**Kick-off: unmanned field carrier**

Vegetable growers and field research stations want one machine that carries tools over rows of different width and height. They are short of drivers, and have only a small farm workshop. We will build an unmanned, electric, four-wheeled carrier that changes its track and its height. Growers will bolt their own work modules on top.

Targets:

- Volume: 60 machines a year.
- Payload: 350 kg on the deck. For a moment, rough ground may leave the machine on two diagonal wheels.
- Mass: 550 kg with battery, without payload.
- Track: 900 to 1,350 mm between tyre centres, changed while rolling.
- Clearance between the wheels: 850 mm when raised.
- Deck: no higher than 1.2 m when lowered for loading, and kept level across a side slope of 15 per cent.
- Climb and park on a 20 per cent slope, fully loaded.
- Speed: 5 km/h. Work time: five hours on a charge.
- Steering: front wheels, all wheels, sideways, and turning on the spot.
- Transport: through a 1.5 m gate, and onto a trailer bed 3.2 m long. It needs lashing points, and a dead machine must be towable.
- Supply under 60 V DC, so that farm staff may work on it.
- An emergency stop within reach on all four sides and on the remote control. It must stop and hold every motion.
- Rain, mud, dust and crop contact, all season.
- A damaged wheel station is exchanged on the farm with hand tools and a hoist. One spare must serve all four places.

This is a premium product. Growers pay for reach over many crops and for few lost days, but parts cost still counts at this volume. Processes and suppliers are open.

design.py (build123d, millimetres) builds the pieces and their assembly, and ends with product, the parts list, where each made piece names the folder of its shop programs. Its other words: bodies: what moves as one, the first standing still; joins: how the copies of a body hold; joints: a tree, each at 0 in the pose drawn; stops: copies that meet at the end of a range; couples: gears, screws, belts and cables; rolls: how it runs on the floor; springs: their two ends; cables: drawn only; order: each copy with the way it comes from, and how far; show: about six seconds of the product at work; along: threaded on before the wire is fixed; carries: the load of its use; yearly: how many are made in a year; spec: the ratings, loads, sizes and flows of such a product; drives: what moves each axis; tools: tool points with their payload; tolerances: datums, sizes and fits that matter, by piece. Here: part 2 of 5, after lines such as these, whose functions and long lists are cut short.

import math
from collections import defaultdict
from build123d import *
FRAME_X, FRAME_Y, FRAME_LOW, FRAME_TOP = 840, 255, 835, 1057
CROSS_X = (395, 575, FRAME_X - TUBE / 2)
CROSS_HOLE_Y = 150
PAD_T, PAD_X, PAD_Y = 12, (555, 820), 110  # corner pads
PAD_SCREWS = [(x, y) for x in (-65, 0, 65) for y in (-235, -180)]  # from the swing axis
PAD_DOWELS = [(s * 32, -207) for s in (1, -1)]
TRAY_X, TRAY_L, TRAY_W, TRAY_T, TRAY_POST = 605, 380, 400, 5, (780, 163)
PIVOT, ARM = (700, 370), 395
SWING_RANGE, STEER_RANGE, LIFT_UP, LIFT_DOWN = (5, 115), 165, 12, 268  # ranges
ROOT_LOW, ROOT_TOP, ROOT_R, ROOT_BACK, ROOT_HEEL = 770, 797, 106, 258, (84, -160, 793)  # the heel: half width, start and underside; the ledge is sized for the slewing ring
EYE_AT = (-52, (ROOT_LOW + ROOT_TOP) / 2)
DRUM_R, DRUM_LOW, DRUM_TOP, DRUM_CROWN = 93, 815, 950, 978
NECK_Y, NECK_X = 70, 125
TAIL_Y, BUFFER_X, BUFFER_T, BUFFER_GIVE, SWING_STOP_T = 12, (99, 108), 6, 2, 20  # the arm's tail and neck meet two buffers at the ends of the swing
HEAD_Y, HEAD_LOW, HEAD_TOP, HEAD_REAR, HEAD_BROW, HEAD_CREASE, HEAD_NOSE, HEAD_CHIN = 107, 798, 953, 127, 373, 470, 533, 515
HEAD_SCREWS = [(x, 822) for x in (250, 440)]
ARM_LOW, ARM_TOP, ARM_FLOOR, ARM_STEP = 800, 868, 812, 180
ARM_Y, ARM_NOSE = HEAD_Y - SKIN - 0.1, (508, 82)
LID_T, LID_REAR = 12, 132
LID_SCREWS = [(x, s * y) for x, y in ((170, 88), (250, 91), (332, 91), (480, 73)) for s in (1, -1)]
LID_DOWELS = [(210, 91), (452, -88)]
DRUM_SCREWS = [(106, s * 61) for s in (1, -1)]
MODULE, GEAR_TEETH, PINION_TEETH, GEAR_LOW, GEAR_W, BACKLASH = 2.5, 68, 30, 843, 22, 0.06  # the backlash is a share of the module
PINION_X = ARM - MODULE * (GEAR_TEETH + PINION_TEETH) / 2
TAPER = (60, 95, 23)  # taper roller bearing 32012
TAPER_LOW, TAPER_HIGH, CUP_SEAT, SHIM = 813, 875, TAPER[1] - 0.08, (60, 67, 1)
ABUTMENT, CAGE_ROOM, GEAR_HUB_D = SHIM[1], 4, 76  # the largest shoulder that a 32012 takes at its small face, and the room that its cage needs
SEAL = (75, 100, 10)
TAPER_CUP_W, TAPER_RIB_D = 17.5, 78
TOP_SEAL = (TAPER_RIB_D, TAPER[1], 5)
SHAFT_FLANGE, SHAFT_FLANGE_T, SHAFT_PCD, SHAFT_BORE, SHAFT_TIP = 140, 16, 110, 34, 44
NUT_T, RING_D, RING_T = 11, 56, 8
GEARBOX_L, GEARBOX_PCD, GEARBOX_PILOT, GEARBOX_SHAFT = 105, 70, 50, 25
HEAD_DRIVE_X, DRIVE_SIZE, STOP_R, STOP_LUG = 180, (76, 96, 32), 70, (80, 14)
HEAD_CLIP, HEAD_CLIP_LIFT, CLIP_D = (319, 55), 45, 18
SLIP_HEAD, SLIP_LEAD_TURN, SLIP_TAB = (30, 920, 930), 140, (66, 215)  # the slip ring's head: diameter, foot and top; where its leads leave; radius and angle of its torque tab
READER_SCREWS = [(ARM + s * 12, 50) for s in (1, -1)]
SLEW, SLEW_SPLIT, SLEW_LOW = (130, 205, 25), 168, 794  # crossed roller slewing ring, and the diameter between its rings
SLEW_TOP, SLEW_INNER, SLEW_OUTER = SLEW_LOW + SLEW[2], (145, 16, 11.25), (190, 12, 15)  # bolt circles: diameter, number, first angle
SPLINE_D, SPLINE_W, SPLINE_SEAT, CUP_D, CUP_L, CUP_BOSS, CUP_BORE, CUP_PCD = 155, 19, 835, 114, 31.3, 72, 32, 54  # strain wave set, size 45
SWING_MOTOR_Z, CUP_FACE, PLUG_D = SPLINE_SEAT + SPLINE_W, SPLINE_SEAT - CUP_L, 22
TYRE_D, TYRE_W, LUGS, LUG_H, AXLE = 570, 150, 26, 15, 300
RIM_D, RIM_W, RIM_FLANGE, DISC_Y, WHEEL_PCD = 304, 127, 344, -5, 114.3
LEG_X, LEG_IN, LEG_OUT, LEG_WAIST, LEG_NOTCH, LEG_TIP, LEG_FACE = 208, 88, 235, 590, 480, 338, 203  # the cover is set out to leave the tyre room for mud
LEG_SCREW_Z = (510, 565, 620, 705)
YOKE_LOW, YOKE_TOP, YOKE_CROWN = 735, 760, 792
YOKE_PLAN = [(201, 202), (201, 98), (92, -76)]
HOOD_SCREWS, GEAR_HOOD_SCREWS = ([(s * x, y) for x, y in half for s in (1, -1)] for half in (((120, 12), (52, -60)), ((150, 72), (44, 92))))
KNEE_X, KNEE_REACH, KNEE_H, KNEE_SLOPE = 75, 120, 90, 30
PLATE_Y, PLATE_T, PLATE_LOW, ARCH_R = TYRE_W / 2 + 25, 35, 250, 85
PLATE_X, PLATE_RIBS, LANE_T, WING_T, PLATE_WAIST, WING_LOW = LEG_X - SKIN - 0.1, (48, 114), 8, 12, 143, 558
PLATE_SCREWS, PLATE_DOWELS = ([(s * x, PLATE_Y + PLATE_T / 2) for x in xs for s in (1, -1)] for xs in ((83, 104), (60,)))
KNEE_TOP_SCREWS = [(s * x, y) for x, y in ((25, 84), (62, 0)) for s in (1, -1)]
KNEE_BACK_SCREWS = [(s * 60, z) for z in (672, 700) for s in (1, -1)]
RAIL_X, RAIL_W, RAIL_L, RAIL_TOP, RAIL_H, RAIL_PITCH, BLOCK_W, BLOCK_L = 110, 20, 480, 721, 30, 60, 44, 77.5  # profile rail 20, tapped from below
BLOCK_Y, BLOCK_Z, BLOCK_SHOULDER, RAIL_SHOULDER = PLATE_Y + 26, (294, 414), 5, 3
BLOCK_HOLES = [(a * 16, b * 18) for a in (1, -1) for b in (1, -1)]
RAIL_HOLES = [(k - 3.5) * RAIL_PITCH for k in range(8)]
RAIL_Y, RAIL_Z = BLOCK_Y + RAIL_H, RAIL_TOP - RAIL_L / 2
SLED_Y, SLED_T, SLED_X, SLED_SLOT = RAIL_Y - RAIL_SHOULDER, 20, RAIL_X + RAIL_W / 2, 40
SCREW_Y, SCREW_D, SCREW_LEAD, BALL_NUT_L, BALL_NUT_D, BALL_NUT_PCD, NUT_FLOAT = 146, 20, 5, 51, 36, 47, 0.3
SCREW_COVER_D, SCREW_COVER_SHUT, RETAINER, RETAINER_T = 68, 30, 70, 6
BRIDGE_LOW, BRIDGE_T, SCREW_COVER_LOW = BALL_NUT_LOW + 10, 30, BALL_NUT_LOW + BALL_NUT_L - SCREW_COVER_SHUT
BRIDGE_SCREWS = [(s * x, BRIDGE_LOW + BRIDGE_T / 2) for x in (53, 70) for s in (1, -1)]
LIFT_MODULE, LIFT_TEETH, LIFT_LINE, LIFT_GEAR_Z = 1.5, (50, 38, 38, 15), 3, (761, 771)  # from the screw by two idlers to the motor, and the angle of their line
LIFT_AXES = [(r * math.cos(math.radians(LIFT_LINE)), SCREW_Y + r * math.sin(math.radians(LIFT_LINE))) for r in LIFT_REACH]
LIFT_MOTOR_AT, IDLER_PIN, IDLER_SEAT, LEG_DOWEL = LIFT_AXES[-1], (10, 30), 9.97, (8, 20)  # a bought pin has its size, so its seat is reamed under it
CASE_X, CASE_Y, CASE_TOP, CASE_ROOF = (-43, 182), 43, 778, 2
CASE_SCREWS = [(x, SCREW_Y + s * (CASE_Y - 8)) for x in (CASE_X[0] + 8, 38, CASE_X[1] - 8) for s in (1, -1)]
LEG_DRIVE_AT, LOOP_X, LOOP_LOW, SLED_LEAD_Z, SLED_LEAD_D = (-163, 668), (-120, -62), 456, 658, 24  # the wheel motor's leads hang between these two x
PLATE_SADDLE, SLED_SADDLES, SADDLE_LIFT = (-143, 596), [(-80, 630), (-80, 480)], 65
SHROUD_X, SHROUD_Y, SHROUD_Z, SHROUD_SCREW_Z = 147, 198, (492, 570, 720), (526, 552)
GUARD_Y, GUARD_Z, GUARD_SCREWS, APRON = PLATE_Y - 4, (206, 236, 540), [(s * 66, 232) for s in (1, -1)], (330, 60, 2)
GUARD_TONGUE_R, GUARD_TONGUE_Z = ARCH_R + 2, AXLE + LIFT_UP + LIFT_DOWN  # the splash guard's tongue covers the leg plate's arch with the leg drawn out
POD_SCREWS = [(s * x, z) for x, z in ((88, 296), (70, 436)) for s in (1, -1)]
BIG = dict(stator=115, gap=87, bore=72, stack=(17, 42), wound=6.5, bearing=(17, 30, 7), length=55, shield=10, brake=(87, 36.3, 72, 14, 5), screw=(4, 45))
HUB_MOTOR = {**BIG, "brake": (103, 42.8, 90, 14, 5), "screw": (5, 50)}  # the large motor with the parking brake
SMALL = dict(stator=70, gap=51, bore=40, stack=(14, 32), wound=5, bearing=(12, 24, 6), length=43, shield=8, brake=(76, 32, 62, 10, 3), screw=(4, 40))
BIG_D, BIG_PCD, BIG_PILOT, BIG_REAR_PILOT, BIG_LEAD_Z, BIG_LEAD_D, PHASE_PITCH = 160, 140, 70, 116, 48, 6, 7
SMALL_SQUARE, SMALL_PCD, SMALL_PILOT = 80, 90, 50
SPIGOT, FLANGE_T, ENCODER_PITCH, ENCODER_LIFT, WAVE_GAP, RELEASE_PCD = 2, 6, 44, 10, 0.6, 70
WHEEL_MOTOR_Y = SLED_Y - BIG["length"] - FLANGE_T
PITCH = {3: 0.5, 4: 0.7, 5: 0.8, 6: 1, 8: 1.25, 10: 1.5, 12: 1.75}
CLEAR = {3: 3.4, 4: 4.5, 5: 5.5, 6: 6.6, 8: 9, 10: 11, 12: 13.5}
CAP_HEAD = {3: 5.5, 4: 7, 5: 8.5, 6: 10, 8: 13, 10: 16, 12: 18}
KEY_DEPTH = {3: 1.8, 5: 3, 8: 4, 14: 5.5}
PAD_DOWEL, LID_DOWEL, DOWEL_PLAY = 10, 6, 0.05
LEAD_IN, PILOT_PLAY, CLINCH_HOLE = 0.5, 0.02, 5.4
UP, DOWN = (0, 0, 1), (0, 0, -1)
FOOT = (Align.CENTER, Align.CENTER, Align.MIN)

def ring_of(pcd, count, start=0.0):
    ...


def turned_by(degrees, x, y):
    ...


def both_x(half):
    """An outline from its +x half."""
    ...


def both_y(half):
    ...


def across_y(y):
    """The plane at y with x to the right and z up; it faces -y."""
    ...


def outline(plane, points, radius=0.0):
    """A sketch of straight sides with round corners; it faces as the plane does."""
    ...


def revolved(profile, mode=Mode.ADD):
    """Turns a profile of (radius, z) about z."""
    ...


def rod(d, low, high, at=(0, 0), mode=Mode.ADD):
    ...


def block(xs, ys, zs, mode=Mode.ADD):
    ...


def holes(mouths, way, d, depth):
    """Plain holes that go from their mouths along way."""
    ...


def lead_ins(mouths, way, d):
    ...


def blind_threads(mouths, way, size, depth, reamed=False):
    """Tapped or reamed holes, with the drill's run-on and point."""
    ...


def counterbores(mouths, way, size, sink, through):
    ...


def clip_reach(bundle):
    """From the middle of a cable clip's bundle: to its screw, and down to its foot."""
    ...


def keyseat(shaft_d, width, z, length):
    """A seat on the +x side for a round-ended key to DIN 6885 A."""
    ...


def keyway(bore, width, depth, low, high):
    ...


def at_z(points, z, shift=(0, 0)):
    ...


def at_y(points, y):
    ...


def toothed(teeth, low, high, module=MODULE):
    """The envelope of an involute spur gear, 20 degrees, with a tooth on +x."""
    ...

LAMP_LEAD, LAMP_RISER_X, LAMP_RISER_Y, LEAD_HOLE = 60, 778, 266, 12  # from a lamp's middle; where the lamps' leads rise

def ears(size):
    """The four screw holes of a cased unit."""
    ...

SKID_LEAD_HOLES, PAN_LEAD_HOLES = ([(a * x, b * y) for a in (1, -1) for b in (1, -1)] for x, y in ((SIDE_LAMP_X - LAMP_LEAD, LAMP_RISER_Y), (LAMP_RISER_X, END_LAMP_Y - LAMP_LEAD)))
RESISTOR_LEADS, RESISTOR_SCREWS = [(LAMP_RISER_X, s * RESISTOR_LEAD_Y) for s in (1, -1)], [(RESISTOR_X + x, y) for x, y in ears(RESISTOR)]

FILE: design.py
UNITS = {  # tray (1 rear, -1 front), middles, length, width, height
    "Main contactor": (1, [(-155, -5), (-155, 85)], (56, 64, 72)), "Fuse box": (1, [(-145, -112)], (64, 90, 40)), "Bus bar block": (1, [(-45, 0)], (90, 150, 38)), "Brake chopper": (1, [(-110, 165)], (100, 40, 36)),
    "Radio": (1, [(95, 92)], (110, 70, 34)), "Satellite receiver": (1, [(95, -5)], (110, 70, 34)), "Lamp splitter": (1, [(70, 168)], (110, 26, 18)),
    "Navigation computer": (-1, [(70, -62)], (160, 130, 62)), "Motion computer": (-1, [(70, 78)], (130, 100, 46)), "Converter": (-1, [(-115, -125)], (130, 90, 46)),
    "Safety relay": (-1, [(75, -170)], (110, 30, 60)), "Junction box": (-1, [(70, 170)], (150, 30, 30)),
    "Network switch": (-1, [(-105, 80)], (100, 80, 32)), "Inertial unit": (-1, [(-130, -10)], (50, 44, 26))}
BOARD_SIZE, BOARD_R, BOARD_AT, BOARD_T, BOARD_LIFT = (110, 76), 3, (80, -112), 1.6, 10
BOARD_BOX, BOX_WALL, BOX_SCREWS = (146, 92, 42), 3, [(a * 66, b * 39) for a in (1, -1) for b in (1, -1)]
BOARD_HOLES = [(a * (BOARD_SIZE[0] / 2 - 5), b * (BOARD_SIZE[1] / 2 - 5)) for a in (1, -1) for b in (1, -1)]
TRAY_LEAD_HOLES = {end: [(x - TRAY_X, y) for x, y in PAN_LEAD_HOLES[:2] + RESISTOR_LEADS * (end > 0)] for end in (1, -1)}
TRAY_SCREWS = [(x - TRAY_X, s * y) for x, y in ((CROSS_X[1], CROSS_HOLE_Y), TRAY_POST) for s in (1, -1)]


def tray(end):
    with BuildPart() as plate:
        extrude(outline(Plane.XY, both_x([(TRAY_L / 2, -TRAY_W / 2), (TRAY_L / 2, TRAY_W / 2)]), 10), amount=TRAY_T)
        holes(at_z(TRAY_SCREWS, 0), UP, CLEAR[6], TRAY_T)
        holes([p for side, middles, size in UNITS.values() if side == end for middle in middles for p in at_z(ears(size), 0, middle)], UP, 4, TRAY_T)
        holes(at_z(TRAY_LEAD_HOLES[end], 0), UP, LEAD_HOLE, TRAY_T)
        if end > 0:
            holes(at_z(ears(BOARD_BOX), 0, BOARD_AT), UP, 4, TRAY_T)
    return plate.part


def make_power_tray():
    return tray(1)


def make_computer_tray():
    return tray(-1)


def make_safety_board():
    with BuildPart() as board:
        with BuildSketch():
            RectangleRounded(*BOARD_SIZE, BOARD_R)
        extrude(amount=BOARD_T)
        holes(at_z(BOARD_HOLES, 0), UP, 3.2, BOARD_T)
    return board.part


# ---------------------------------------------------------------- swing and steering

ROOT_SEAT, SLEW_RELIEF, CUP_PILOT_H = FRAME_LOW - PAD_T, 2, 3


def make_root_bracket():
    """The ledge on which a corner module swings; it is bolted under a corner pad, and holds the slewing ring and the reducer's cup."""
    r, edge, (heel, heel_y, heel_low) = ROOT_R, FRAME_Y - PIVOT[1], ROOT_HEEL
    with BuildPart() as bracket:
        with BuildSketch(Plane.XY.offset(ROOT_LOW)):
            Polygon(*both_x([(heel, -ROOT_BACK), (heel, heel_y), (r, edge - 10), (r, 0)]), align=None)
            fillet([v for v in vertices() if v.Y < 0], 20)
            Circle(r)
        extrude(amount=ROOT_SEAT - ROOT_LOW)
        block((-r, r), (edge, r), (ROOT_TOP, ROOT_SEAT), Mode.SUBTRACT)
        block((-r, r), (-ROOT_BACK, heel_y), (ROOT_LOW, heel_low), Mode.SUBTRACT)
        rod(SLEW[1] + 2 * PILOT_PLAY, SLEW_LOW, ROOT_TOP, mode=Mode.SUBTRACT)
        lead_ins([(0, 0, ROOT_TOP)], DOWN, SLEW[1] + 2 * PILOT_PLAY)
        rod(SLEW_SPLIT + 4, SLEW_LOW - SLEW_RELIEF, SLEW_LOW, mode=Mode.SUBTRACT)
        rod(CUP_BOSS, ROOT_LOW, CUP_FACE)
        rod(CUP_BORE - 2 * PILOT_PLAY, CUP_FACE, CUP_FACE + CUP_PILOT_H)
        rod(PLUG_D, ROOT_LOW, ROOT_SEAT, mode=Mode.SUBTRACT)  # way to the wave generator's end screw
        counterbores(at_z(ring_of(*SLEW_OUTER), ROOT_LOW), UP, 8, 10, SLEW_LOW - ROOT_LOW)
        counterbores(at_z(ring_of(CUP_PCD, 8, 22.5), ROOT_LOW), UP, 10, 11, CUP_FACE - ROOT_LOW)
        counterbores(at_z(PAD_SCREWS, heel_low), UP, 12, 12, ROOT_SEAT - heel_low)
        blind_threads(at_z(PAD_DOWELS, ROOT_SEAT), DOWN, PAD_DOWEL, 21, reamed=True)
        for s in (1, -1):
            blind_threads([(s * r, *EYE_AT)], (-s, 0, 0), 12, 20)
    return bracket.part


ARM_FRONT = [(466, ARM_Y), ARM_NOSE]
BOSS_D, SHOULDER_D, DRUM_BORE, CUP_ROOM = 112, 86, BIG_D + PILOT_PLAY, CUP_D + 4  # the drum's bore, H7, centres the motor on the circular spline, and the motor backs the drum's wall
SEAL_TOP, BOSS_TOP, POCKET_FLOOR = ARM_LOW + SEAL[2] + 1, TAPER_LOW + TAPER[2] + 4, DRUM_LOW + 13
SPLINE_LIP, SLEW_SPIGOT, SLEW_SINK = SPLINE_SEAT + 4, SLEW_TOP - 3, 8.5


ARM_BAYS = [(ARM_STEP + 12, 78), (262, 78), (270, 96), (312, 96), (320, 78), (344, 78), (352, 96), (ARM + 10, 96), (ARM + 50, 70)]
ARM_POCKET = [(LID_REAR + 12, 56), (ARM_STEP + 2, 68)]  # it lies wholly under the lid, and leaves the neck solid


def arm_room():
    """The gear case, with bays in its walls between the lid's screws."""
    with BuildSketch(Plane.XY.offset(ARM_FLOOR)) as room:
        Polygon(*both_y(ARM_BAYS)[::-1], align=None)
        with Locations((ARM, 0)):
            Circle(91)
        fillet([v for v in vertices() if v.X < ARM + 20], 11)
    return room.sketch


def make_arm():
    """Drum ring, box beam and steering gear case in one; x runs from the swing axis to the steering axis."""
    steer, clear = (ARM, 0), SLEW_TOP + SLEW_RELIEF
    with BuildPart() as arm:
        with BuildSketch(Plane.XY.offset(ARM_LOW)):
            Polygon(*both_y([(-BUFFER_X[1], TAIL_Y), (0, TAIL_Y), (0, NECK_Y), (NECK_X + 4, NECK_Y), (NECK_X + 4, ARM_Y), *ARM_FRONT])[::-1], align=None)
            Circle(DRUM_R)
            fillet([v for v in vertices() if v.X > 0], 12)
            fillet([v for v in vertices() if 1 - BUFFER_X[1] < v.X < 0], 8.5)
        extrude(amount=ARM_TOP - ARM_LOW)
        block((0, ARM_STEP), (-HEAD_Y, HEAD_Y), (ARM_LOW, DRUM_LOW), Mode.SUBTRACT)
        block((-BUFFER_X[1], 0), (-HEAD_Y, HEAD_Y), (ARM_LOW, clear), Mode.SUBTRACT)
        rod(SLEW[1] + 4, ARM_LOW, clear, mode=Mode.SUBTRACT)
        rod(SLEW_SPLIT - 4, SLEW_TOP, clear)
        rod(SLEW[0] - 2 * PILOT_PLAY, SLEW_SPIGOT, SLEW_TOP)
        extrude(arm_room(), amount=ARM_TOP - ARM_FLOOR, mode=Mode.SUBTRACT)
        with BuildSketch(Plane((*steer, ARM_FLOOR))):  # the bearing's boss, and the lug that stops the steering
            Circle(BOSS_D / 2)
            Rectangle(*STOP_LUG, align=(Align.MAX, Align.CENTER))
            fillet([v for v in vertices() if 1 - STOP_LUG[0] < v.X < 0], 11)
            fillet([v for v in vertices() if v.X < 1 - STOP_LUG[0]], 3)
        extrude(amount=BOSS_TOP - ARM_FLOOR)
        extrude(outline(Plane.XY.offset(POCKET_FLOOR), both_y(ARM_POCKET), 12), amount=ARM_TOP, mode=Mode.SUBTRACT)
        for d, low in ((DRUM_BORE, SPLINE_LIP), (SPLINE_D + PILOT_PLAY, SPLINE_SEAT), (CUP_ROOM, SLEW_SPIGOT)):
            rod(d, low, ARM_TOP, mode=Mode.SUBTRACT)
        for d, top in ((SEAL[1], SEAL_TOP), (CUP_SEAT, TAPER_LOW + TAPER[2]), (SHOULDER_D, BOSS_TOP)):
            rod(d, ARM_LOW, top, steer, Mode.SUBTRACT)
        counterbores(at_z(ring_of(*SLEW_INNER), SPLINE_LIP), DOWN, 8, SPLINE_LIP - SPLINE_SEAT + SLEW_SINK, SPLINE_LIP - SLEW_TOP)
        holes(at_z(ring_of(BIG_PCD, 8, 22.5), SPLINE_SEAT), DOWN, 8, SPLINE_SEAT - SLEW_TOP)
        blind_threads(at_z(LID_SCREWS, ARM_TOP), DOWN, 8, 16)
        blind_threads(at_z(DRUM_SCREWS, ARM_TOP), DOWN, 5, 12)
        blind_threads(at_z(LID_DOWELS, ARM_TOP), DOWN, LID_DOWEL, 12, reamed=True)
        for d, mouth, way in ((DRUM_BORE, (0, 0, ARM_TOP), DOWN), (SEAL[1], (ARM, 0, ARM_LOW), UP), (CUP_SEAT, (ARM, 0, SEAL_TOP), UP)):
            lead_ins([mouth], way, d)
        for s in (1, -1):
            blind_threads(at_y(HEAD_SCREWS, s * ARM_Y), (0, -s, 0), 5, 10)
    return arm.part


LID_TOP, LID_BOSS = ARM_TOP + LID_T, TAPER_HIGH + TAPER[2]
HEAD_CLIP_SCREW = (HEAD_CLIP[0], HEAD_CLIP[1] - clip_reach(CLIP_D)[0])
SLIP_TAB_SCREW = tuple(Vector(ARM, 0) + turned_by(SLIP_TAB[1], SLIP_TAB[0], 0))[:2]


def make_gear_lid():
    """Closes the arm's box, and holds the upper steering bearing and the gearbox."""
    with BuildPart() as lid:
        extrude(outline(Plane.XY.offset(ARM_TOP), both_y([(LID_REAR, ARM_Y - 1), (ARM_FRONT[0][0], ARM_Y - 1), (ARM_NOSE[0] - 4, ARM_NOSE[1])]), 12), amount=LID_T)
        rod(BOSS_D, LID_TOP, LID_BOSS, (ARM, 0))
        rod(CUP_SEAT, TAPER_HIGH, LID_BOSS, (ARM, 0), Mode.SUBTRACT)
        rod(SHOULDER_D, ARM_TOP, TAPER_HIGH, (ARM, 0), Mode.SUBTRACT)
        rod(GEARBOX_PILOT, ARM_TOP, LID_TOP, (PINION_X, 0), Mode.SUBTRACT)
        lead_ins([(ARM, 0, LID_BOSS)], DOWN, CUP_SEAT)
        lead_ins([(PINION_X, 0, LID_TOP)], DOWN, GEARBOX_PILOT)
        counterbores(at_z(ring_of(GEARBOX_PCD, 4, 45), ARM_TOP, (PINION_X, 0)), UP, 6, 6.5, LID_T)
        holes(at_z(LID_SCREWS, ARM_TOP), UP, CLEAR[8], LID_T)
        holes(at_z(LID_DOWELS, ARM_TOP), UP, LID_DOWEL + DOWEL_PLAY, LID_T)
        holes(at_z(ears(DRIVE_SIZE), ARM_TOP, (HEAD_DRIVE_X, 0)), UP, 4, LID_T)
        holes(at_z([HEAD_CLIP_SCREW, SLIP_TAB_SCREW], ARM_TOP), UP, 5, LID_T)
        blind_threads(at_z(READER_SCREWS, LID_BOSS), DOWN, 3, 8)
    return lid.part


SHAFT_LOW = YOKE_TOP - SPIGOT
THREAD_TOP = LID_BOSS + NUT_T + 1
SHAFT_PITCH, SHAFT_KEY, PINION_KEY, HUB_KEYWAY = 2, (14, 36), (8, 32), {8: 3.3, 14: 3.8}
GEAR_HUB_TOP = TAPER_HIGH - SHIM[2]
SHAFT_KEY_Z = GEAR_HUB_TOP - SHAFT_KEY[1] / 2 - 0.2  # it goes in over the lower bearing's cage


def shaft_profile():
    bore, flange, land, seat, tip, top = SHAFT_BORE / 2, SHAFT_FLANGE / 2 - PILOT_PLAY, SEAL[0] / 2, TAPER[0] / 2 + 0.005, SHAFT_TIP / 2 - 0.02, THREAD_TOP + RING_T + 1
    deck, thread = SHAFT_LOW + SHAFT_FLANGE_T, TAPER[0] / 2
    return [(bore + 2, SHAFT_LOW), (flange - 0.5, SHAFT_LOW), (flange, SHAFT_LOW + 0.5), (flange, deck - 0.5), (flange - 0.5, deck), (land + 2, deck), (land, deck + 2),
            (land, TAPER_LOW - 2), (land - 1, TAPER_LOW), (seat, TAPER_LOW), (seat, LID_BOSS - 3), (thread - 1.5, LID_BOSS - 3), (thread - 1.5, LID_BOSS + 1), (thread, LID_BOSS + 1),
            (thread, THREAD_TOP - 1.5), (thread - 1.5, THREAD_TOP), (tip, THREAD_TOP), (tip, top - 0.5), (tip - 0.5, top), (bore + 2, top), (bore, top - 2), (bore, SHAFT_LOW + 2)]


def make_steering_shaft():
    """Hollow, for the slip ring; M60 x 2 for the lock nut."""
    with BuildPart() as shaft:
        revolved(shaft_profile())
        holes(at_z(ring_of(SHAFT_PCD, 8, 22.5), SHAFT_LOW), UP, CLEAR[10], SHAFT_FLANGE_T)
        keyseat(TAPER[0], SHAFT_KEY[0], SHAFT_KEY_Z, SHAFT_KEY[1])
    return shaft.part


def gear_profile():
    bore, hub, land, tip, low, top = TAPER[0] / 2 + 0.02, GEAR_HUB_D / 2, ABUTMENT / 2, MODULE * (GEAR_TEETH + 2) / 2, TAPER_LOW + TAPER[2], GEAR_LOW + GEAR_W
    return [(bore + 0.5, low), (land, low), (land, low + CAGE_ROOM), (hub, low + CAGE_ROOM), (hub, GEAR_LOW), (tip, GEAR_LOW), (tip, top), (hub, top), (hub, GEAR_HUB_TOP - CAGE_ROOM),
            (land, GEAR_HUB_TOP - CAGE_ROOM), (land, GEAR_HUB_TOP), (bore + 0.5, GEAR_HUB_TOP), (bore, GEAR_HUB_TOP - 0.5), (bore, low + 0.5)]


def make_steering_gear():
    """It is clamped between the two taper bearings; a shim on its hub, picked at assembly, sets their preload."""
    with BuildPart() as gear:
        add(toothed(GEAR_TEETH, GEAR_LOW, GEAR_LOW + GEAR_W))
        rod(GEAR_HUB_D, TAPER_LOW + TAPER[2] + CAGE_ROOM, GEAR_HUB_TOP - CAGE_ROOM)
        rod(ABUTMENT, TAPER_LOW + TAPER[2], GEAR_HUB_TOP)
        revolved([(0, gear_profile()[0][1]), *gear_profile()[:1], *gear_profile()[:-4:-1], (0, GEAR_HUB_TOP)], Mode.SUBTRACT)
        keyway(TAPER[0], SHAFT_KEY[0], HUB_KEYWAY[SHAFT_KEY[0]], ARM_LOW, LID_BOSS)
        holes(at_z(ring_of(112, 10, 18), GEAR_LOW), UP, 25, GEAR_W)
        holes([(STOP_R, 0, GEAR_LOW)], UP, 10, GEAR_W)
    return gear.part


PINION_W = PINION_KEY[1] + 2
PINION_LOW = GEAR_LOW + GEAR_W + 1 - PINION_W


def pinion_profile():
    bore, tip = GEARBOX_SHAFT / 2, MODULE * (PINION_TEETH + 2) / 2
    return [(bore + 0.5, 0), (tip, 0), (tip, PINION_W), (bore + 0.5, PINION_W), (bore, PINION_W - 0.5), (bore, 0.5)]


def make_steering_pinion():
    with BuildPart() as pinion:
        add(toothed(PINION_TEETH, 0, PINION_W))
        revolved([(0, 0), *pinion_profile()[:1], *pinion_profile()[:-4:-1], (0, PINION_W)], Mode.SUBTRACT)
        keyway(GEARBOX_SHAFT, PINION_KEY[0], HUB_KEYWAY[PINION_KEY[0]], 0, PINION_W)
    return pinion.part


# ---------------------------------------------------------------- the leg

CHANNEL_TURN, CHANNEL, CHANNEL_W, CHANNEL_DEEP, YOKE_CLIP_R = 135, (-26, 125), 26, 16, 165  # the slip ring's foot and its leads lie in it
YOKE_LEAD, YOKE_LEAD_D, LEAD_SPREAD = (-170, 177), 25, ring_of(10, 3, -60)  # the cables' way down through the yoke
YOKE_CLIP_SCREW, YOKE_DRAIN = turned_by(CHANNEL_TURN, YOKE_CLIP_R, clip_reach(CLIP_D)[0]), turned_by(CHANNEL_TURN, CHANNEL[1] - 9, 0)
SCREW_BEARING = (15, 35, 22)  # a pair of 7202, back to back
RETAINER_SCREWS = ring_of(SCREW_COVER_D + CAP_HEAD[5] + 0.5, 4, 45)  # their heads centre the screw's cover
YOKE_POCKET, YOKE_POCKET_DEEP, PINION_WAY = [(98, -46), (182, 88), (98, 88)], 15, 22


def yoke_channel():
    with BuildSketch(Plane.XY.offset(YOKE_TOP).rotated((0, 0, CHANNEL_TURN))) as channel:
        with Locations((sum(CHANNEL) / 2, 0)):
            SlotOverall(CHANNEL[1] - CHANNEL[0], CHANNEL_W)
    return channel.sketch


def yoke_pockets():
    return [outline(Plane.XY.offset(YOKE_LOW), [(s * x, y) for x, y in YOKE_POCKET], 9) for s in (1, -1)]


def make_yoke():
    """Joins the steering shaft to the leg plate, and carries the lift's bearing, gears and motor."""
    t = YOKE_TOP - YOKE_LOW
    with BuildPart() as yoke:
        extrude(outline(Plane.XY.offset(YOKE_LOW), both_x(YOKE_PLAN), 9), amount=t)
        rod(YOKE_LEAD_D, YOKE_LOW, YOKE_TOP, YOKE_LEAD, Mode.SUBTRACT)
        rod(SHAFT_FLANGE, SHAFT_LOW, YOKE_TOP, mode=Mode.SUBTRACT)
        extrude(yoke_channel(), amount=-CHANNEL_DEEP, mode=Mode.SUBTRACT)
        for pocket in yoke_pockets():  # pockets
            extrude(pocket, amount=YOKE_POCKET_DEEP, mode=Mode.SUBTRACT)
        rod(SCREW_BEARING[1], YOKE_LOW, YOKE_LOW + SCREW_BEARING[2], (0, SCREW_Y), Mode.SUBTRACT)
        rod(SCREW_BEARING[1] - 6, YOKE_LOW, YOKE_TOP, (0, SCREW_Y), Mode.SUBTRACT)
        rod(SMALL_PILOT, YOKE_LOW, YOKE_LOW + SPIGOT + 1, LIFT_MOTOR_AT, Mode.SUBTRACT)
        rod(PINION_WAY, YOKE_LOW, YOKE_TOP, LIFT_MOTOR_AT, Mode.SUBTRACT)
        lead_ins([(0, 0, YOKE_TOP)], DOWN, SHAFT_FLANGE)
        lead_ins([(0, SCREW_Y, YOKE_LOW)], UP, SCREW_BEARING[1])
        lead_ins([(*LIFT_MOTOR_AT, YOKE_LOW)], UP, SMALL_PILOT)
        holes(at_z(ring_of(SHAFT_PCD, 8, 22.5), YOKE_LOW), UP, 10, t)
        holes([(*YOKE_DRAIN, YOKE_LOW)], UP, 7, t)
        holes([(*YOKE_CLIP_SCREW, YOKE_LOW)], UP, 5, t)
        holes(at_z(HOOD_SCREWS + GEAR_HOOD_SCREWS, YOKE_LOW), UP, 4, t)
        holes(at_z(PLATE_DOWELS, YOKE_LOW), UP, LEG_DOWEL[0] + DOWEL_PLAY, t)
        blind_threads([*at_z(RETAINER_SCREWS, YOKE_LOW, (0, SCREW_Y)), *at_z(ring_of(SMALL_PCD, 4, 45), YOKE_LOW, LIFT_MOTOR_AT)], UP, 5, 13)
        blind_threads(at_z(CASE_SCREWS, YOKE_TOP), DOWN, 4, 9)
        blind_threads(at_z(LIFT_AXES[1:3], YOKE_TOP), DOWN, IDLER_SEAT, 16, reamed=True)
        counterbores(at_z(PLATE_SCREWS, YOKE_TOP), DOWN, 10, 11, t)
        counterbores(at_z(KNEE_TOP_SCREWS, YOKE_TOP), DOWN, 10, 13, t)
    return yoke.part


def gear_room():
    with BuildSketch(Plane.XY.offset(YOKE_TOP)) as room:
        for axis, teeth in zip(LIFT_AXES, LIFT_TEETH):
            with Locations(axis):
                Circle(LIFT_MODULE * (teeth + 4) / 2)
        fillet([v for v in vertices() if abs(v.Y - SCREW_Y - v.X * math.tan(math.radians(LIFT_LINE))) > 10], 3)
    return room.sketch


def make_gear_case():
    """Set on the yoke with sealant, it keeps the lift's gears in their grease and the weather from the screw's bearings."""
    with BuildPart() as case:
        extrude(outline(Plane.XY.offset(YOKE_TOP), [(x, SCREW_Y + y) for x, y in both_y([(x, CASE_Y) for x in CASE_X])], 8), amount=CASE_TOP - YOKE_TOP)
        extrude(gear_room(), amount=CASE_TOP - CASE_ROOF - YOKE_TOP, mode=Mode.SUBTRACT)
        holes(at_z(CASE_SCREWS, YOKE_TOP), UP, CLEAR[4], CASE_TOP - YOKE_TOP)
    return case.part


KNEE_POCKET, KNEE_POCKET_DEEP = [(46, -6), (46, 66)], 20
KNEE_NOTCH_R, KNEE_NOTCH_Z = GUARD_TONGUE_R + 3, GUARD_TONGUE_Z + LIFT_UP  # room for the splash guard's tongue with the leg drawn in


def make_knee():
    """The gusset under the yoke."""
    rise = KNEE_REACH * math.tan(math.radians(KNEE_SLOPE))
    side = [(PLATE_Y, YOKE_LOW), (PLATE_Y, YOKE_LOW - KNEE_H), (PLATE_Y - KNEE_REACH, YOKE_LOW - KNEE_H + rise), (PLATE_Y - KNEE_REACH, YOKE_LOW)]
    with BuildPart() as knee:
        extrude(outline(Plane.YZ, side), amount=KNEE_X, both=True)
        extrude(outline(Plane.XY.offset(YOKE_LOW), both_x(KNEE_POCKET), 12), amount=-KNEE_POCKET_DEEP, mode=Mode.SUBTRACT)  # pocket
        holes([(0, PLATE_Y, KNEE_NOTCH_Z)], (0, -1, 0), 2 * KNEE_NOTCH_R, KNEE_REACH)
        blind_threads(at_z(KNEE_TOP_SCREWS, YOKE_LOW), DOWN, 10, 20)
        blind_threads(at_y(KNEE_BACK_SCREWS, PLATE_Y), (0, -1, 0), 10, 22)
    return knee.part


PLATE_FACE, WING_FACE, SLED_FACE, SLED_LOW, KNEE_SINK = PLATE_Y + PLATE_T, PLATE_Y + WING_T, SLED_Y + SLED_T, AXLE - 84, 15
BLOCK_SCREWS = [(s * RAIL_X + dx, z + dz) for s in (1, -1) for z in BLOCK_Z for dx, dz in BLOCK_HOLES]


def plate_cuts():
    """What is milled out of the leg plate's outboard face, as (outline, corner radius, floor): the screw's lane; on each side the wing, the blocks' shoulder and their seat."""
    (inner, outer), low, top, far, ledge = PLATE_RIBS, PLATE_LOW - 20, YOKE_LOW + 20, PLATE_X + 20, BLOCK_Z[1] + BLOCK_L / 2 + 10
    near, shoulder = RAIL_X - BLOCK_W / 2 - 1, RAIL_X + BLOCK_W / 2 + PILOT_PLAY
    side = [([(outer, top), (outer, ledge + 60), (PLATE_WAIST + 6, ledge), (far, ledge), (far, top)], 12, WING_FACE),
            ([(near, low), (far, low), (far, ledge + 70), (outer + 2, ledge + 70), (outer + 2, ledge), (near, ledge)], 9, BLOCK_Y + BLOCK_SHOULDER),
            ([(near, low), (shoulder, low), (shoulder, ledge), (near, ledge)], 9, BLOCK_Y)]
    return [(both_x([(inner, low), (inner, top)]), 9, PLATE_Y + LANE_T), *[([(s * x, z) for x, z in points], r, floor) for points, r, floor in side for s in (1, -1)]]


def make_leg_plate():
    """The leg's inner face. Two ribs carry the side loads up to the knee, and the four blocks in which the sled's rails run lie against shoulders."""
    slot, ear = PLATE_WAIST + 14, LEG_NOTCH + 16
    half = [(PLATE_WAIST, PLATE_LOW), (PLATE_WAIST, WING_LOW), (slot, WING_LOW), (slot, ear), (PLATE_X, ear), (PLATE_X, YOKE_LOW)]
    with BuildPart() as plate:
        with BuildSketch(across_y(PLATE_FACE)):
            Polygon(*both_x(half), align=None)
            with Locations((0, AXLE + LIFT_UP - ARCH_R)):
                SlotCenterToCenter(2 * ARCH_R, 2 * ARCH_R, rotation=90, mode=Mode.SUBTRACT)
            fillet([v for v in vertices() if v.Y < PLATE_LOW + 1 or ear - 1 < v.Y < WING_LOW + 1], 6.5)
        extrude(amount=PLATE_T)
        for points, radius, floor in plate_cuts():  # ribs and seats
            extrude(outline(across_y(PLATE_FACE), points, radius), amount=PLATE_FACE - floor, mode=Mode.SUBTRACT)
        for s in (1, -1):
            blind_threads([(s * PLATE_X, PLATE_Y + WING_T / 2, z) for z in LEG_SCREW_Z], (-s, 0, 0), 5, 10)
        counterbores(at_y(BLOCK_SCREWS, PLATE_Y), (0, 1, 0), 5, BLOCK_Y - PLATE_Y - 15, PLATE_T)
        counterbores(at_y(KNEE_BACK_SCREWS, PLATE_FACE), (0, -1, 0), 10, KNEE_SINK, PLATE_T)
        holes([(LEG_DRIVE_AT[0] + x, PLATE_Y, LEG_DRIVE_AT[1] + z) for x, z in ears(DRIVE_SIZE)], (0, 1, 0), 4, WING_T)
        holes(at_y([PLATE_SADDLE], PLATE_Y), (0, 1, 0), 5, WING_T)
        blind_threads(at_z(PLATE_SCREWS, YOKE_LOW), DOWN, 10, 23)
        blind_threads(at_z(PLATE_DOWELS, YOKE_LOW), DOWN, LEG_DOWEL[0], 12, reamed=True)
    return plate.part


WHEEL_MOTOR_SCREWS = [(x, AXLE + z) for x, z in ring_of(BIG_PCD, 8, 22.5)]
RAIL_SCREWS = [(s * RAIL_X, RAIL_Z + z) for s in (1, -1) for z in RAIL_HOLES]

def make_sled():
    """The sliding half of the leg: two rails lie in its rebates, the nut's bridge fits its slot, and the wheel motor is bolted to it."""
    half = [(45, SLED_LOW), (SLED_X, RAIL_TOP - RAIL_L - 4), (SLED_X, RAIL_TOP), (SLED_SLOT, RAIL_TOP), (SLED_SLOT, AXLE + BIG_D / 2)]
    with BuildPart() as sled:
        extrude(outline(across_y(SLED_FACE), both_x(half), 9), amount=SLED_T)
        for s in (1, -1):
            block((s * (RAIL_X - RAIL_W / 2), s * SLED_X), (SLED_Y, RAIL_Y), (SLED_LOW, RAIL_TOP), Mode.SUBTRACT)
        holes([(0, SLED_FACE, AXLE)], (0, -1, 0), BIG_REAR_PILOT, SLED_T)
        lead_ins([(0, SLED_Y, AXLE)], (0, 1, 0), BIG_REAR_PILOT)
        counterbores(at_y(WHEEL_MOTOR_SCREWS + BRIDGE_SCREWS, SLED_FACE), (0, -1, 0), 8, 9, SLED_T)
        counterbores(at_y(RAIL_SCREWS, SLED_FACE), (0, -1, 0), 6, 6.5, SLED_T)
        holes(at_y(POD_SCREWS + SLED_SADDLES + GUARD_SCREWS, SLED_FACE), (0, -1, 0), 5, SLED_T)
        holes([(LOOP_X[1], SLED_FACE, SLED_LEAD_Z)], (0, -1, 0), SLED_LEAD_D, SLED_T)
        for s in (1, -1):
            blind_threads([(s * SLED_X, SLED_Y + SLED_T / 2, z) for z in SHROUD_SCREW_Z], (-s, 0, 0), 5, 10)
    return sled.part


def make_nut_bridge():
    """The nut has play in it, and finds its place on the screw before its screws are drawn tight."""
    tongue, low, ear = SLED_SLOT - PILOT_PLAY, PLATE_Y + LANE_T + 1, PLATE_FACE + 2
    half = [(24, low), (PLATE_RIBS[0] - 4, low + 16), (PLATE_RIBS[0] - 4, ear), (78, ear), (78, SLED_Y), (tongue, SLED_Y), (tongue, SLED_FACE), (20, SCREW_Y + 39)]
    with BuildPart() as bridge:
        with BuildSketch(Plane.XY.offset(BRIDGE_LOW)):
            Polygon(*both_x(half), align=None)
            fillet([v for v in vertices() if abs(v.X) < 50 and abs(v.Y - SLED_Y) > 1], 6.5)
            with Locations(*[(s * (tongue + 3.8), SLED_Y + 3.8) for s in (1, -1)]):
                Circle(5.5, mode=Mode.SUBTRACT)  # corner reliefs
        extrude(amount=BRIDGE_T)
        rod(BALL_NUT_D + 2 * NUT_FLOAT, BRIDGE_LOW, BRIDGE_LOW + BRIDGE_T, (0, SCREW_Y), Mode.SUBTRACT)
        rod(SCREW_COVER_D + 1, SCREW_COVER_LOW, BRIDGE_LOW + BRIDGE_T, (0, SCREW_Y), Mode.SUBTRACT)
        holes(at_z(ring_of(BALL_NUT_PCD, 4, 45), BRIDGE_LOW, (0, SCREW_Y)), UP, 6, BRIDGE_T)
        holes(at_y(BRIDGE_SCREWS, SLED_Y), (0, -1, 0), 8, SLED_Y - ear + 1)
    return bridge.part


def make_bearing_retainer():
    """Holds the ball screw's bearings in the yoke, seats the screw's cover and stops the nut. z = 0 is its underside."""
    with BuildPart() as retainer:
        with BuildSketch():
            RectangleRounded(RETAINER, RETAINER, 6)
        extrude(amount=RETAINER_T)
        holes([(0, 0, 0)], UP, 29, RETAINER_T)
        holes(at_z(RETAINER_SCREWS, 0), UP, CLEAR[5], RETAINER_T)
    return retainer.part


# ---------------------------------------------------------------- the motors

SHIELD_SCREWS, SHIELD_SINK = {"Large": ring_of(BIG_PCD, 4, 45), "Small": [(35.5, 22), (-35.5, -22)]}, 3.2  # they keep a motor shut when it is off its seat


def motor_room(m):
    """From the back: the stator's seat, the end windings' room, the front bearing's seat and the shaft's way out."""
    stator, seat, width, length = m["stator"] / 2 + 0.02, m["bearing"][1] - 0.01, m["bearing"][2], m["length"]
    low, wall = m["stack"][0], SPIGOT + width
    return [(stator + 0.5, length), (stator, length - 0.5), (stator, low), (stator - 1.6, low), (stator - 1.6, wall), (seat / 2 + 0.4, wall), (seat / 2, wall - 0.4),
            (seat / 2, SPIGOT), (seat / 2 - 2, SPIGOT), (seat / 2 - 2, -SPIGOT)]


def big_housing_profile():
    pilot, r, length = BIG_PILOT / 2 - PILOT_PLAY, BIG_D / 2 - PILOT_PLAY, BIG["length"]
    return [(pilot - 0.5, -SPIGOT), (pilot, 0.5 - SPIGOT), (pilot, 0), (r - 0.5, 0), (r, 0.5), (r, length - 0.5), (r - 0.5, length), *motor_room(BIG)]


def make_large_motor_housing():
    """On the wheel it is also the stub axle."""
    with BuildPart() as housing:
        revolved(big_housing_profile())
        holes(at_z(ring_of(BIG_PCD, 8, 22.5), 0), UP, CLEAR[8], BIG["length"])
        blind_threads(at_z(SHIELD_SCREWS["Large"], BIG["length"]), DOWN, 3, 9)
        holes([(BIG_D / 2, k * PHASE_PITCH, BIG_LEAD_Z) for k in (-1, 0, 1)], (-1, 0, 0), BIG_LEAD_D, (BIG_D - BIG["stator"]) / 2 + 2)  # a lead of 6 mm2 is potted in each
    return housing.part


def shield_seat(m):
    """The rear bearing floats in it, against a wave washer."""
    seat, width, low = m["bearing"][1] / 2 + 0.005, m["bearing"][2] + WAVE_GAP, m["length"] - SPIGOT
    return [(seat - 2, low + m["shield"]), (seat - 2, low + width), (seat, low + width), (seat, low + 0.4), (seat + 0.4, low)]


def big_shield_profile():
    front, rear, r, z = BIG["stator"] / 2, BIG_REAR_PILOT / 2 - PILOT_PLAY, BIG_D / 2, BIG["length"]
    back, top = z + FLANGE_T, z + FLANGE_T + SPIGOT
    return [(front - 0.5, z - SPIGOT), (front, z + 0.5 - SPIGOT), (front, z), (r - 0.5, z), (r, z + 0.5), (r, back - 0.5), (r - 0.5, back), (rear, back), (rear, top - 0.5), (rear - 0.5, top), *shield_seat(BIG)]


def brake_screws(m):
    return ring_of(m["brake"][2], 3, 60)


def large_shield(m):
    """Steel, since the brake's disc rubs on its back."""
    low = m["length"] - SPIGOT
    with BuildPart() as shield:
        revolved(big_shield_profile())
        holes(at_z(ring_of(BIG_PCD, 8, 22.5), low), UP, CLEAR[8], m["shield"])
        holes(at_z(brake_screws(m), low), UP, m["screw"][0], m["shield"])
        counterbores(at_z(SHIELD_SCREWS["Large"], m["length"] + FLANGE_T), DOWN, 3, SHIELD_SINK, FLANGE_T)
    return shield.part


def make_swing_motor_shield():
    return large_shield(BIG)


def make_wheel_motor_shield():
    return large_shield(HUB_MOTOR)


def brake_face(m):
    return m["length"] - SPIGOT + m["shield"]


def rotor_shaft_profile(m, nose):
    """nose: the output end's (radius, z) up to the front journal. The holder of the encoder's magnet stands in the other end."""
    journal, width, hub, (low, high), rear = m["bearing"][0] / 2 + 0.004, m["bearing"][2], m["bore"] / 2 - 0.015, m["stack"], m["length"] - SPIGOT
    collar, tail, end = journal + 1.8, m["brake"][3] / 2 - 0.01, brake_face(m) + m["brake"][1] - 1
    return [*nose, (journal, 1.4), (journal, SPIGOT + width), (collar, SPIGOT + width), (collar, low - 3), (hub + 2, low - 3), (hub + 2, low), (hub, low), (hub, high - 0.5), (hub - 0.5, high),
            (collar, high), (collar, rear), (journal, rear), (journal, rear + width + 0.6), (journal - 0.4, rear + width + 1), (tail, rear + width + 1), (tail, end - 0.5), (tail - 0.5, end), (0, end)]


BIG_NOSE, SWING_NOSE, SMALL_NOSE = (16, -30, 5, 20), (14, -27, 5, 20), (10, -36.5, 3, 10)  # diameter, end, key's width and length
SWING_STEP, SMALL_STEP = -3, -23


def wheel_shaft_profile():
    r, end = BIG_NOSE[0] / 2 - 0.01, BIG_NOSE[1]
    return rotor_shaft_profile(HUB_MOTOR, [(0, end), (r - 0.5, end), (r, end + 0.5), (r, 0.9)])


def stepped_shaft_profile(m, nose, step):
    """An end screw draws the wave generator or the pinion against the step."""
    r, end, collar = nose[0] / 2 - 0.01, nose[1], m["bearing"][0] / 2 - 0.4
    return rotor_shaft_profile(m, [(0, end), (r - 0.5, end), (r, end + 0.5), (r, step), (collar, step), (collar, 1)])


BRAKE_KEY_L, MAGNET, HOLDER_D, HOLDER_STEM = 14, (6, 3), 10, (6, 5)


def shaft_keys(m, nose):
    """Shaft diameter, width, middle and length of the output's key and the brake's."""
    d, end, key, length = nose
    return [(d, key, end + 2 + length / 2, length), (*m["brake"][3:], brake_face(m) + 1 + BRAKE_KEY_L / 2, BRAKE_KEY_L)]


def rotor_shaft(m, profile, nose):
    with BuildPart() as shaft:
        revolved(profile)
        for key in shaft_keys(m, nose):
            keyseat(*key)
        holes([(0, 0, profile[-1][1])], DOWN, HOLDER_STEM[0] + 0.1, HOLDER_STEM[1] + 0.5)
    return shaft.part


def make_swing_motor_shaft():
    with BuildPart() as shaft:
        add(rotor_shaft(BIG, stepped_shaft_profile(BIG, SWING_NOSE, SWING_STEP), SWING_NOSE))
        blind_threads([(0, 0, SWING_NOSE[1])], UP, 5, 12)
    return shaft.part


def make_wheel_motor_shaft():
    return rotor_shaft(HUB_MOTOR, wheel_shaft_profile(), BIG_NOSE)


def make_small_motor_shaft():
    with BuildPart() as shaft:
        add(rotor_shaft(SMALL, stepped_shaft_profile(SMALL, SMALL_NOSE, SMALL_STEP), SMALL_NOSE))
        blind_threads([(0, 0, SMALL_NOSE[1])], UP, 4, 10)
    return shaft.part


def holder_profile():
    stem, low, r = HOLDER_STEM[0] / 2, -HOLDER_STEM[1], HOLDER_D / 2
    return [(0, low), (stem - 0.3, low), (stem, low + 0.3), (stem, 0), (r, 0), (r, ENCODER_LIFT - 0.3), (r - 0.3, ENCODER_LIFT), (0, ENCODER_LIFT)]


def make_magnet_holder():
    """Aluminium: it keeps the encoder's magnet 7 mm off the steel shaft. z = 0 is the shaft's end."""
    with BuildPart() as holder:
        revolved(holder_profile())
        holes([(0, 0, ENCODER_LIFT)], DOWN, MAGNET[0] + 0.1, MAGNET[1])
    return holder.part


ENCODER_D, ENCODER_SCREWS = 34, ring_of(ENCODER_PITCH, 2, 90)


def make_encoder_spacer():
    """Aluminium: it keeps the encoder out of the brake coil's stray field."""
    with BuildPart() as spacer:
        with BuildSketch():
            Circle(ENCODER_D / 2)
            SlotCenterToCenter(ENCODER_PITCH, 12, rotation=90)
            fillet([v for v in vertices() if 1 < abs(v.Y) < ENCODER_D / 2], 4)
            Circle(HOLDER_D / 2 + 2, mode=Mode.SUBTRACT)
        extrude(amount=ENCODER_LIFT)
        holes(at_z(ENCODER_SCREWS, 0), UP, CLEAR[3], ENCODER_LIFT)
    return spacer.part


SMALL_LEAD_Z = 36


def motor_square(low):
    """The 80 mm motor frame's outline."""
    return outline(Plane.XY.offset(low), both_x([(SMALL_SQUARE / 2, -SMALL_SQUARE / 2), (SMALL_SQUARE / 2, SMALL_SQUARE / 2)]), 8)


def pilot(r, tip, root):
    revolved([(0, tip), (r - LEAD_IN, tip), (r, tip + LEAD_IN), (r, root), (0, root)])


def make_small_motor_housing():
    room = motor_room(SMALL)
    with BuildPart() as housing:
        extrude(motor_square(0), amount=SMALL["length"])
        pilot(SMALL_PILOT / 2 - PILOT_PLAY, -SPIGOT, 0)
        revolved([(0, SMALL["length"]), *room, (0, -SPIGOT)], Mode.SUBTRACT)
        holes(at_z(ring_of(SMALL_PCD, 4, 45), 0), UP, CLEAR[5], SMALL["length"])
        blind_threads(at_z(SHIELD_SCREWS["Small"], SMALL["length"]), DOWN, 3, 9)
        holes([(SMALL_SQUARE / 2, 0, SMALL_LEAD_Z)], (-1, 0, 0), 7, 8)
    return housing.part


def make_small_motor_shield():
    low, seat = SMALL["length"] - SPIGOT, shield_seat(SMALL)
    with BuildPart() as shield:
        extrude(motor_square(SMALL["length"]), amount=FLANGE_T)
        pilot(SMALL["stator"] / 2, low, SMALL["length"])
        revolved([(0, seat[0][1]), *seat, (0, low)], Mode.SUBTRACT)
        holes(at_z(ring_of(SMALL_PCD, 4, 45), low), UP, CLEAR[5], SMALL["shield"])
        holes(at_z(brake_screws(SMALL), low), UP, 4, SMALL["shield"])
        counterbores(at_z(SHIELD_SCREWS["Small"], SMALL["length"] + FLANGE_T), DOWN, 3, SHIELD_SINK, FLANGE_T)
    return shield.part


# ---------------------------------------------------------------- bought pieces

def hex_socket(across, top, depth):
    with BuildSketch(Plane.XY.offset(top)) as socket:
        RegularPolygon(across / 2, 6, major_radius=False)
    extrude(socket.sketch, amount=-depth, mode=Mode.SUBTRACT)


def shank(d, length):
    return [(0, -length), (d / 2 - 0.6 * PITCH[d], -length), (d / 2, 0.6 * PITCH[d] - length)]


HEX_KEY = {3: 2.5, 4: 3, 5: 4, 6: 5, 8: 6, 10: 8, 12: 10}


def make_cap_screw(d, length):
    r = CAP_HEAD[d] / 2
    with BuildPart() as screw:
        revolved([*shank(d, length), (d / 2, 0), (r, 0), (r, 0.9 * d), (r - 0.1 * d, d), (0, d)])
        hex_socket(HEX_KEY[d], d, 0.55 * d)
    return screw.part


def make_button_screw(d, length):
    r, high = {4: 3.8, 5: 4.75, 6: 5.25, 8: 7}[d], 0.55 * d
    with BuildPart() as screw:
        revolved([*shank(d, length), (d / 2, 0), (r, 0), (r, 0.15 * high), (0.8 * r, 0.62 * high), (0.45 * r, high), (0, high)])
        hex_socket(HEX_KEY[min(d - 1, 6)], high, 0.6 * high)
    return screw.part


def make_ring(bore, d, high):
    with BuildPart() as ring:
        rod(d, 0, high)
        rod(bore, 0, high, mode=Mode.SUBTRACT)
    return ring.part


def make_dowel(d, length):
    c = d / 10
    with BuildPart() as pin:
        revolved([(0, 0), (d / 2 - c, 0), (d / 2, c), (d / 2, length - c), (d / 2 - c, length), (0, length)])
    return pin.part


KEY_HIGH = {3: 3, 5: 5, 8: 7, 14: 9}


def make_key(width, length):
    """DIN 6885 A; it lies along z, its underside on x = 0."""
    with BuildPart() as key:
        with BuildSketch(Plane((0, 0, 0), x_dir=UP, z_dir=(1, 0, 0))):
            SlotOverall(length - 0.1, width)
        extrude(amount=KEY_HIGH[width])
    return key.part


def make_standoff(d, across, high, stud):
    with BuildPart() as standoff:
        with BuildSketch():
            RegularPolygon(across / 2, 6, major_radius=False)
        extrude(amount=high)
        rod(d, -stud, 0)
        holes([(0, 0, high)], DOWN, d, min(2.5 * d, high - 2))
    return standoff.part


def make_lock_nut(bore, d, high):
    with BuildPart() as nut:
        add(make_ring(bore, d, high))
        with PolarLocations(d / 2, 4):
            Box(d / 14, d / 9, high, align=FOOT, mode=Mode.SUBTRACT)
    return nut.part


def make_magnet():
    with BuildPart() as magnet:
        rod(MAGNET[0], 0, MAGNET[1])
    return magnet.part


def ball_track(bore, d, width, play=0.0):
    r, deep, low, high = bore / 2 + 0.16 * (d - bore) + play, 0.04 * (d - bore), width / 3 + play, 2 * width / 3 - play
    return [(r, 0), (r, low), (r - deep, low), (r - deep, high), (r, high), (r, width)]


def make_bearing_inner(bore, d, width):
    with BuildPart() as ring:
        revolved([(bore / 2, 0), *ball_track(bore, d, width), (bore / 2, width)])
    return ring.part


def make_bearing_outer(bore, d, width):
    with BuildPart() as ring:
        revolved([(d / 2, 0), *ball_track(bore, d, width, 0.05), (d / 2, width)])
    return ring.part


def make_wave_washer(m):
    d = m["bearing"][1]
    return make_ring(0.8 * d, d - 0.2, WAVE_GAP + 0.2)


def make_taper_cup():
    with BuildPart() as cup:
        revolved([(41, 0), (TAPER[1] / 2, 0), (TAPER[1] / 2, TAPER_CUP_W), (45, TAPER_CUP_W)])
    return cup.part


def make_taper_cone():
    """With its rollers, and the cage that stands out past its small face."""
    with BuildPart() as cone:
        revolved([(TAPER[0] / 2, 0), (34, 0), (34, 1), (36, 1), (36, -1.5), (40.5, -1.5), (41.18, 1), (44.95, TAPER_CUP_W), (44.95, 19), (TAPER_RIB_D / 2, 19), (TAPER_RIB_D / 2, TAPER[2]), (TAPER[0] / 2, TAPER[2])])
    return cone.part


def make_shaft_seal():
    bore, d, high = SEAL[0] / 2, SEAL[1] / 2, SEAL[2]
    with BuildPart() as seal:
        revolved([(bore + 1, 0), (d, 0), (d, high), (d - 2, high), (d - 2, 2), (bore + 3, 2), (bore + 3, 8), (bore, 7), (bore, 6)])
    return seal.part


def make_top_seal():
    """Shuts the upper steering bearing and the gears under it: its case stands on the cup in the lid's bore, and its lip runs on the cone's rib."""
    bore, d, high, wall = TOP_SEAL[0] / 2, TOP_SEAL[1] / 2, TOP_SEAL[2], 1.2
    with BuildPart() as seal:
        revolved([(d - wall, 0), (d, 0), (d, high), (bore + 3, high), (bore + 2, high - wall), (bore, high - 0.4), (bore, high - 1), (bore + 2, high - 2), (bore + 4, high - wall), (d - wall, high - wall)])
    return seal.part


def make_stator(m):
    """Stack, potted end windings and the ring of Hall sensors."""
    r, gap, (low, high), wound = m["stator"] / 2, m["gap"] / 2, m["stack"], m["wound"]
    with BuildPart() as part:
        revolved([(gap, low), (gap + 1, low), (gap + 1, low - wound), (r - 2.8, low - wound), (r - 2.8, low), (r, low), (r, high), (r - 2.8, high), (r - 2.8, high + wound),
                  (gap + 6, high + wound), (gap + 6, high + wound + 2.5), (gap + 1, high + wound + 2.5), (gap + 1, high), (gap, high)])
    return part.part


def make_rotor(m):
    with BuildPart() as part:
        rod(m["gap"] - 1.2, *m["stack"])
        rod(m["bore"], *m["stack"], mode=Mode.SUBTRACT)
    return part.part


def make_brake(m):
    """Coil, springs and armature plate, on three spacer sleeves; z = 0 is the face on which the disc rubs."""
    d, high, _, bore, _ = m["brake"]
    with BuildPart() as body:
        rod(d, 6.1, high)
        for spot in brake_screws(m):
            rod(2 * m["screw"][0] - 1, 0, 7, spot)
        rod(1.8 * bore + 1, 0, high, mode=Mode.SUBTRACT)
        holes(at_z(brake_screws(m), 0), UP, m["screw"][0] + 0.3, high)
        holes(at_z(ENCODER_SCREWS, high), DOWN, 3, 7)
        for spot in ring_of(RELEASE_PCD, 2, 135) * (m is HUB_MOTOR):  # turned in, the two release screws draw the armature off the disc
            rod(CAP_HEAD[5], high, high + 5, spot)
            holes([(*spot, high + 5)], DOWN, HEX_KEY[5], 3)
    return body.part


def make_brake_disc(m):
    _, _, pcd, bore, key = m["brake"]
    with BuildPart() as disc:
        rod(pcd - 2 * m["screw"][0] - 1, 0.05, 6)
        rod(1.8 * bore, 0.05, 16)
        rod(bore, 0, 16, mode=Mode.SUBTRACT)
        keyway(bore, key, key - KEY_DEPTH[key] + 0.3, 0, 16)
    return disc.part


def make_motor_encoder():
    with BuildPart() as encoder:
        rod(ENCODER_D, 0, 8)
        with BuildSketch():
            SlotCenterToCenter(ENCODER_PITCH, 9, rotation=90)
        extrude(amount=2)
        block((15, 22), (-5, 5), (2, 8))  # socket
        holes(at_z(ENCODER_SCREWS, 0), UP, CLEAR[3], 2)
    return encoder.part


def make_encoder_reader():
    """It stands on the lid's boss and reaches over the lock nut to the ring."""
    with BuildPart() as reader:
        block((-17, 17), (44, 56), (0, 3))
        block((-8, 8), (44, 56), (0, 20))
        block((-8, 8), (RING_D / 2 + 0.6, 56), (NUT_T + 2, 20))
        holes(at_z(READER_SCREWS, 0, (-ARM, 0)), UP, CLEAR[3], 3)
    return reader.part


def make_input_sleeve(nose, top):
    """A reducer's keyed hollow input; z = 0 is the motor's face."""
    bore, end, key, _ = nose
    with BuildPart() as sleeve:
        rod(30, end - 5.95, top)
        rod(36, end, end + 8)  # its bearing
        rod(12, end - 10, end)  # the sun's journal
        rod(bore, end - 0.5, top, mode=Mode.SUBTRACT)
        keyway(bore, key, key - KEY_DEPTH[key] + 0.3, end - 0.5, top)
    return sleeve.part


def input_seat(nose):
    rod(36.06, nose[1] - 0.03, nose[1] + 8.03, mode=Mode.SUBTRACT)


def sun_seat(nose):
    rod(12.06, nose[1] - 10.05, nose[1], mode=Mode.SUBTRACT)


def slew_track(play):
    r, high = SLEW_SPLIT / 2 + play, SLEW[2]
    return [(r, 0), (r, high / 2 - 4), (r - 4, high / 2), (r, high / 2 + 4), (r, high)]


def make_slewing_inner():
    with BuildPart() as ring:
        revolved([(SLEW[0] / 2, 0), *slew_track(0), (SLEW[0] / 2, SLEW[2])])
        holes(at_z(ring_of(*SLEW_INNER), SLEW[2]), DOWN, 8, 20)
    return ring.part


def make_slewing_outer():
    with BuildPart() as ring:
        revolved([(SLEW[1] / 2, 0), *slew_track(0.05), (SLEW[1] / 2, SLEW[2])])
        holes(at_z(ring_of(*SLEW_OUTER), 0), UP, 8, 20)
    return ring.part


def make_circular_spline():
    with BuildPart() as spline:
        add(make_ring(CUP_D + 0.1, SPLINE_D, SPLINE_W))
        holes(at_z(ring_of(BIG_PCD, 8, 22.5), 0), UP, CLEAR[8], SPLINE_W)
    return spline.part


CUP_WALL, CUP_BOSS_T, GENERATOR_LOW = 1.4, 20, SWING_NOSE[1] - 0.3


def make_flexspline():
    """With the tapped clamp ring in its floor; z = 0 is its output face."""
    r, boss, top = CUP_D / 2, CUP_BOSS / 2, CUP_L + SPLINE_W - 0.5
    with BuildPart() as cup:
        revolved([(CUP_BORE / 2, 0), (boss, 0), (boss, 1), (r - 5, 1), (r, 6), (r, top), (r - CUP_WALL, top), (r - CUP_WALL, 6.6), (r - 5.6, 1 + CUP_WALL), (boss, 1 + CUP_WALL), (boss, CUP_BOSS_T), (CUP_BORE / 2, CUP_BOSS_T)])
        holes(at_z(ring_of(CUP_PCD, 8, 22.5), 0), UP, 10, CUP_BOSS_T)
    return cup.part


def make_wave_generator():
    """With its thin bearing, and its hub inside the cup; z = 0 is the motor's face."""
    bore, _, key, _ = SWING_NOSE
    with BuildPart() as plug:
        rod(CUP_D - 2 * CUP_WALL - 0.1, 2 - SPLINE_W, SWING_STEP)
        rod(28, GENERATOR_LOW, SWING_STEP)
        rod(bore, GENERATOR_LOW, 0, mode=Mode.SUBTRACT)
        keyway(bore, key, key - KEY_DEPTH[key] + 0.3, GENERATOR_LOW, 0)
    return plug.part


SLIP_FOOT, SLIP_STEM, SLIP_TAB_Z = YOKE_TOP - CHANNEL_DEEP, 14, LID_TOP + HEAD_CLIP_LIFT


def make_slip_ring_case():
    """It fills the steering shaft and turns with the leg: the flats of its foot lie in the yoke's channel."""
    top = SLIP_HEAD[1] - 0.05
    with BuildPart() as case:
        rod(SHAFT_BORE - 0.2, SLIP_FOOT, top)
        for s in (1, -1):
            block((-SHAFT_BORE, SHAFT_BORE), (s * (CHANNEL_W / 2 - 0.1), s * SHAFT_BORE), (SLIP_FOOT, SHAFT_LOW + 0.5), Mode.SUBTRACT)
        holes([(0, 0, top)], DOWN, SLIP_STEM + 0.06, 12)
    return case.part


def make_slip_ring_head():
    """A tab keeps it still on the arm; its leads leave by the nose."""
    (d, low, top), (reach, turn) = SLIP_HEAD, SLIP_TAB
    with BuildPart() as head:
        rod(d, low, top)
        rod(SLIP_STEM, low - 12, low)
        extrude(outline(Plane.XY.offset(low).rotated((0, 0, SLIP_LEAD_TURN)), both_y([(0, 13), (24, 13)])), amount=top - low)
        extrude(outline(Plane.XY.offset(SLIP_TAB_Z).rotated((0, 0, turn)), both_y([(0, 6), (reach + 7, 6)]), 3), amount=2)
        holes([(*turned_by(turn, reach, 0), SLIP_TAB_Z)], UP, CLEAR[5], 2)
    return head.part


HUB_L = WHEEL_MOTOR_Y - DISC_Y


def make_hub_reducer_case():
    with BuildPart() as case:
        revolved([(15.05, -SPIGOT - 0.5), (BIG_PILOT / 2, -SPIGOT - 0.5), (BIG_PILOT / 2, 0), (BIG_D / 2, 0), (BIG_D / 2, -28), (73, -34), (73, 19 - HUB_L), (45.05, 19 - HUB_L), (45.05, -35.9), (15.05, -35.9)])
        input_seat(BIG_NOSE)
        holes(at_z(ring_of(BIG_PCD, 8, 22.5), 0), DOWN, 8, 22)
    return case.part
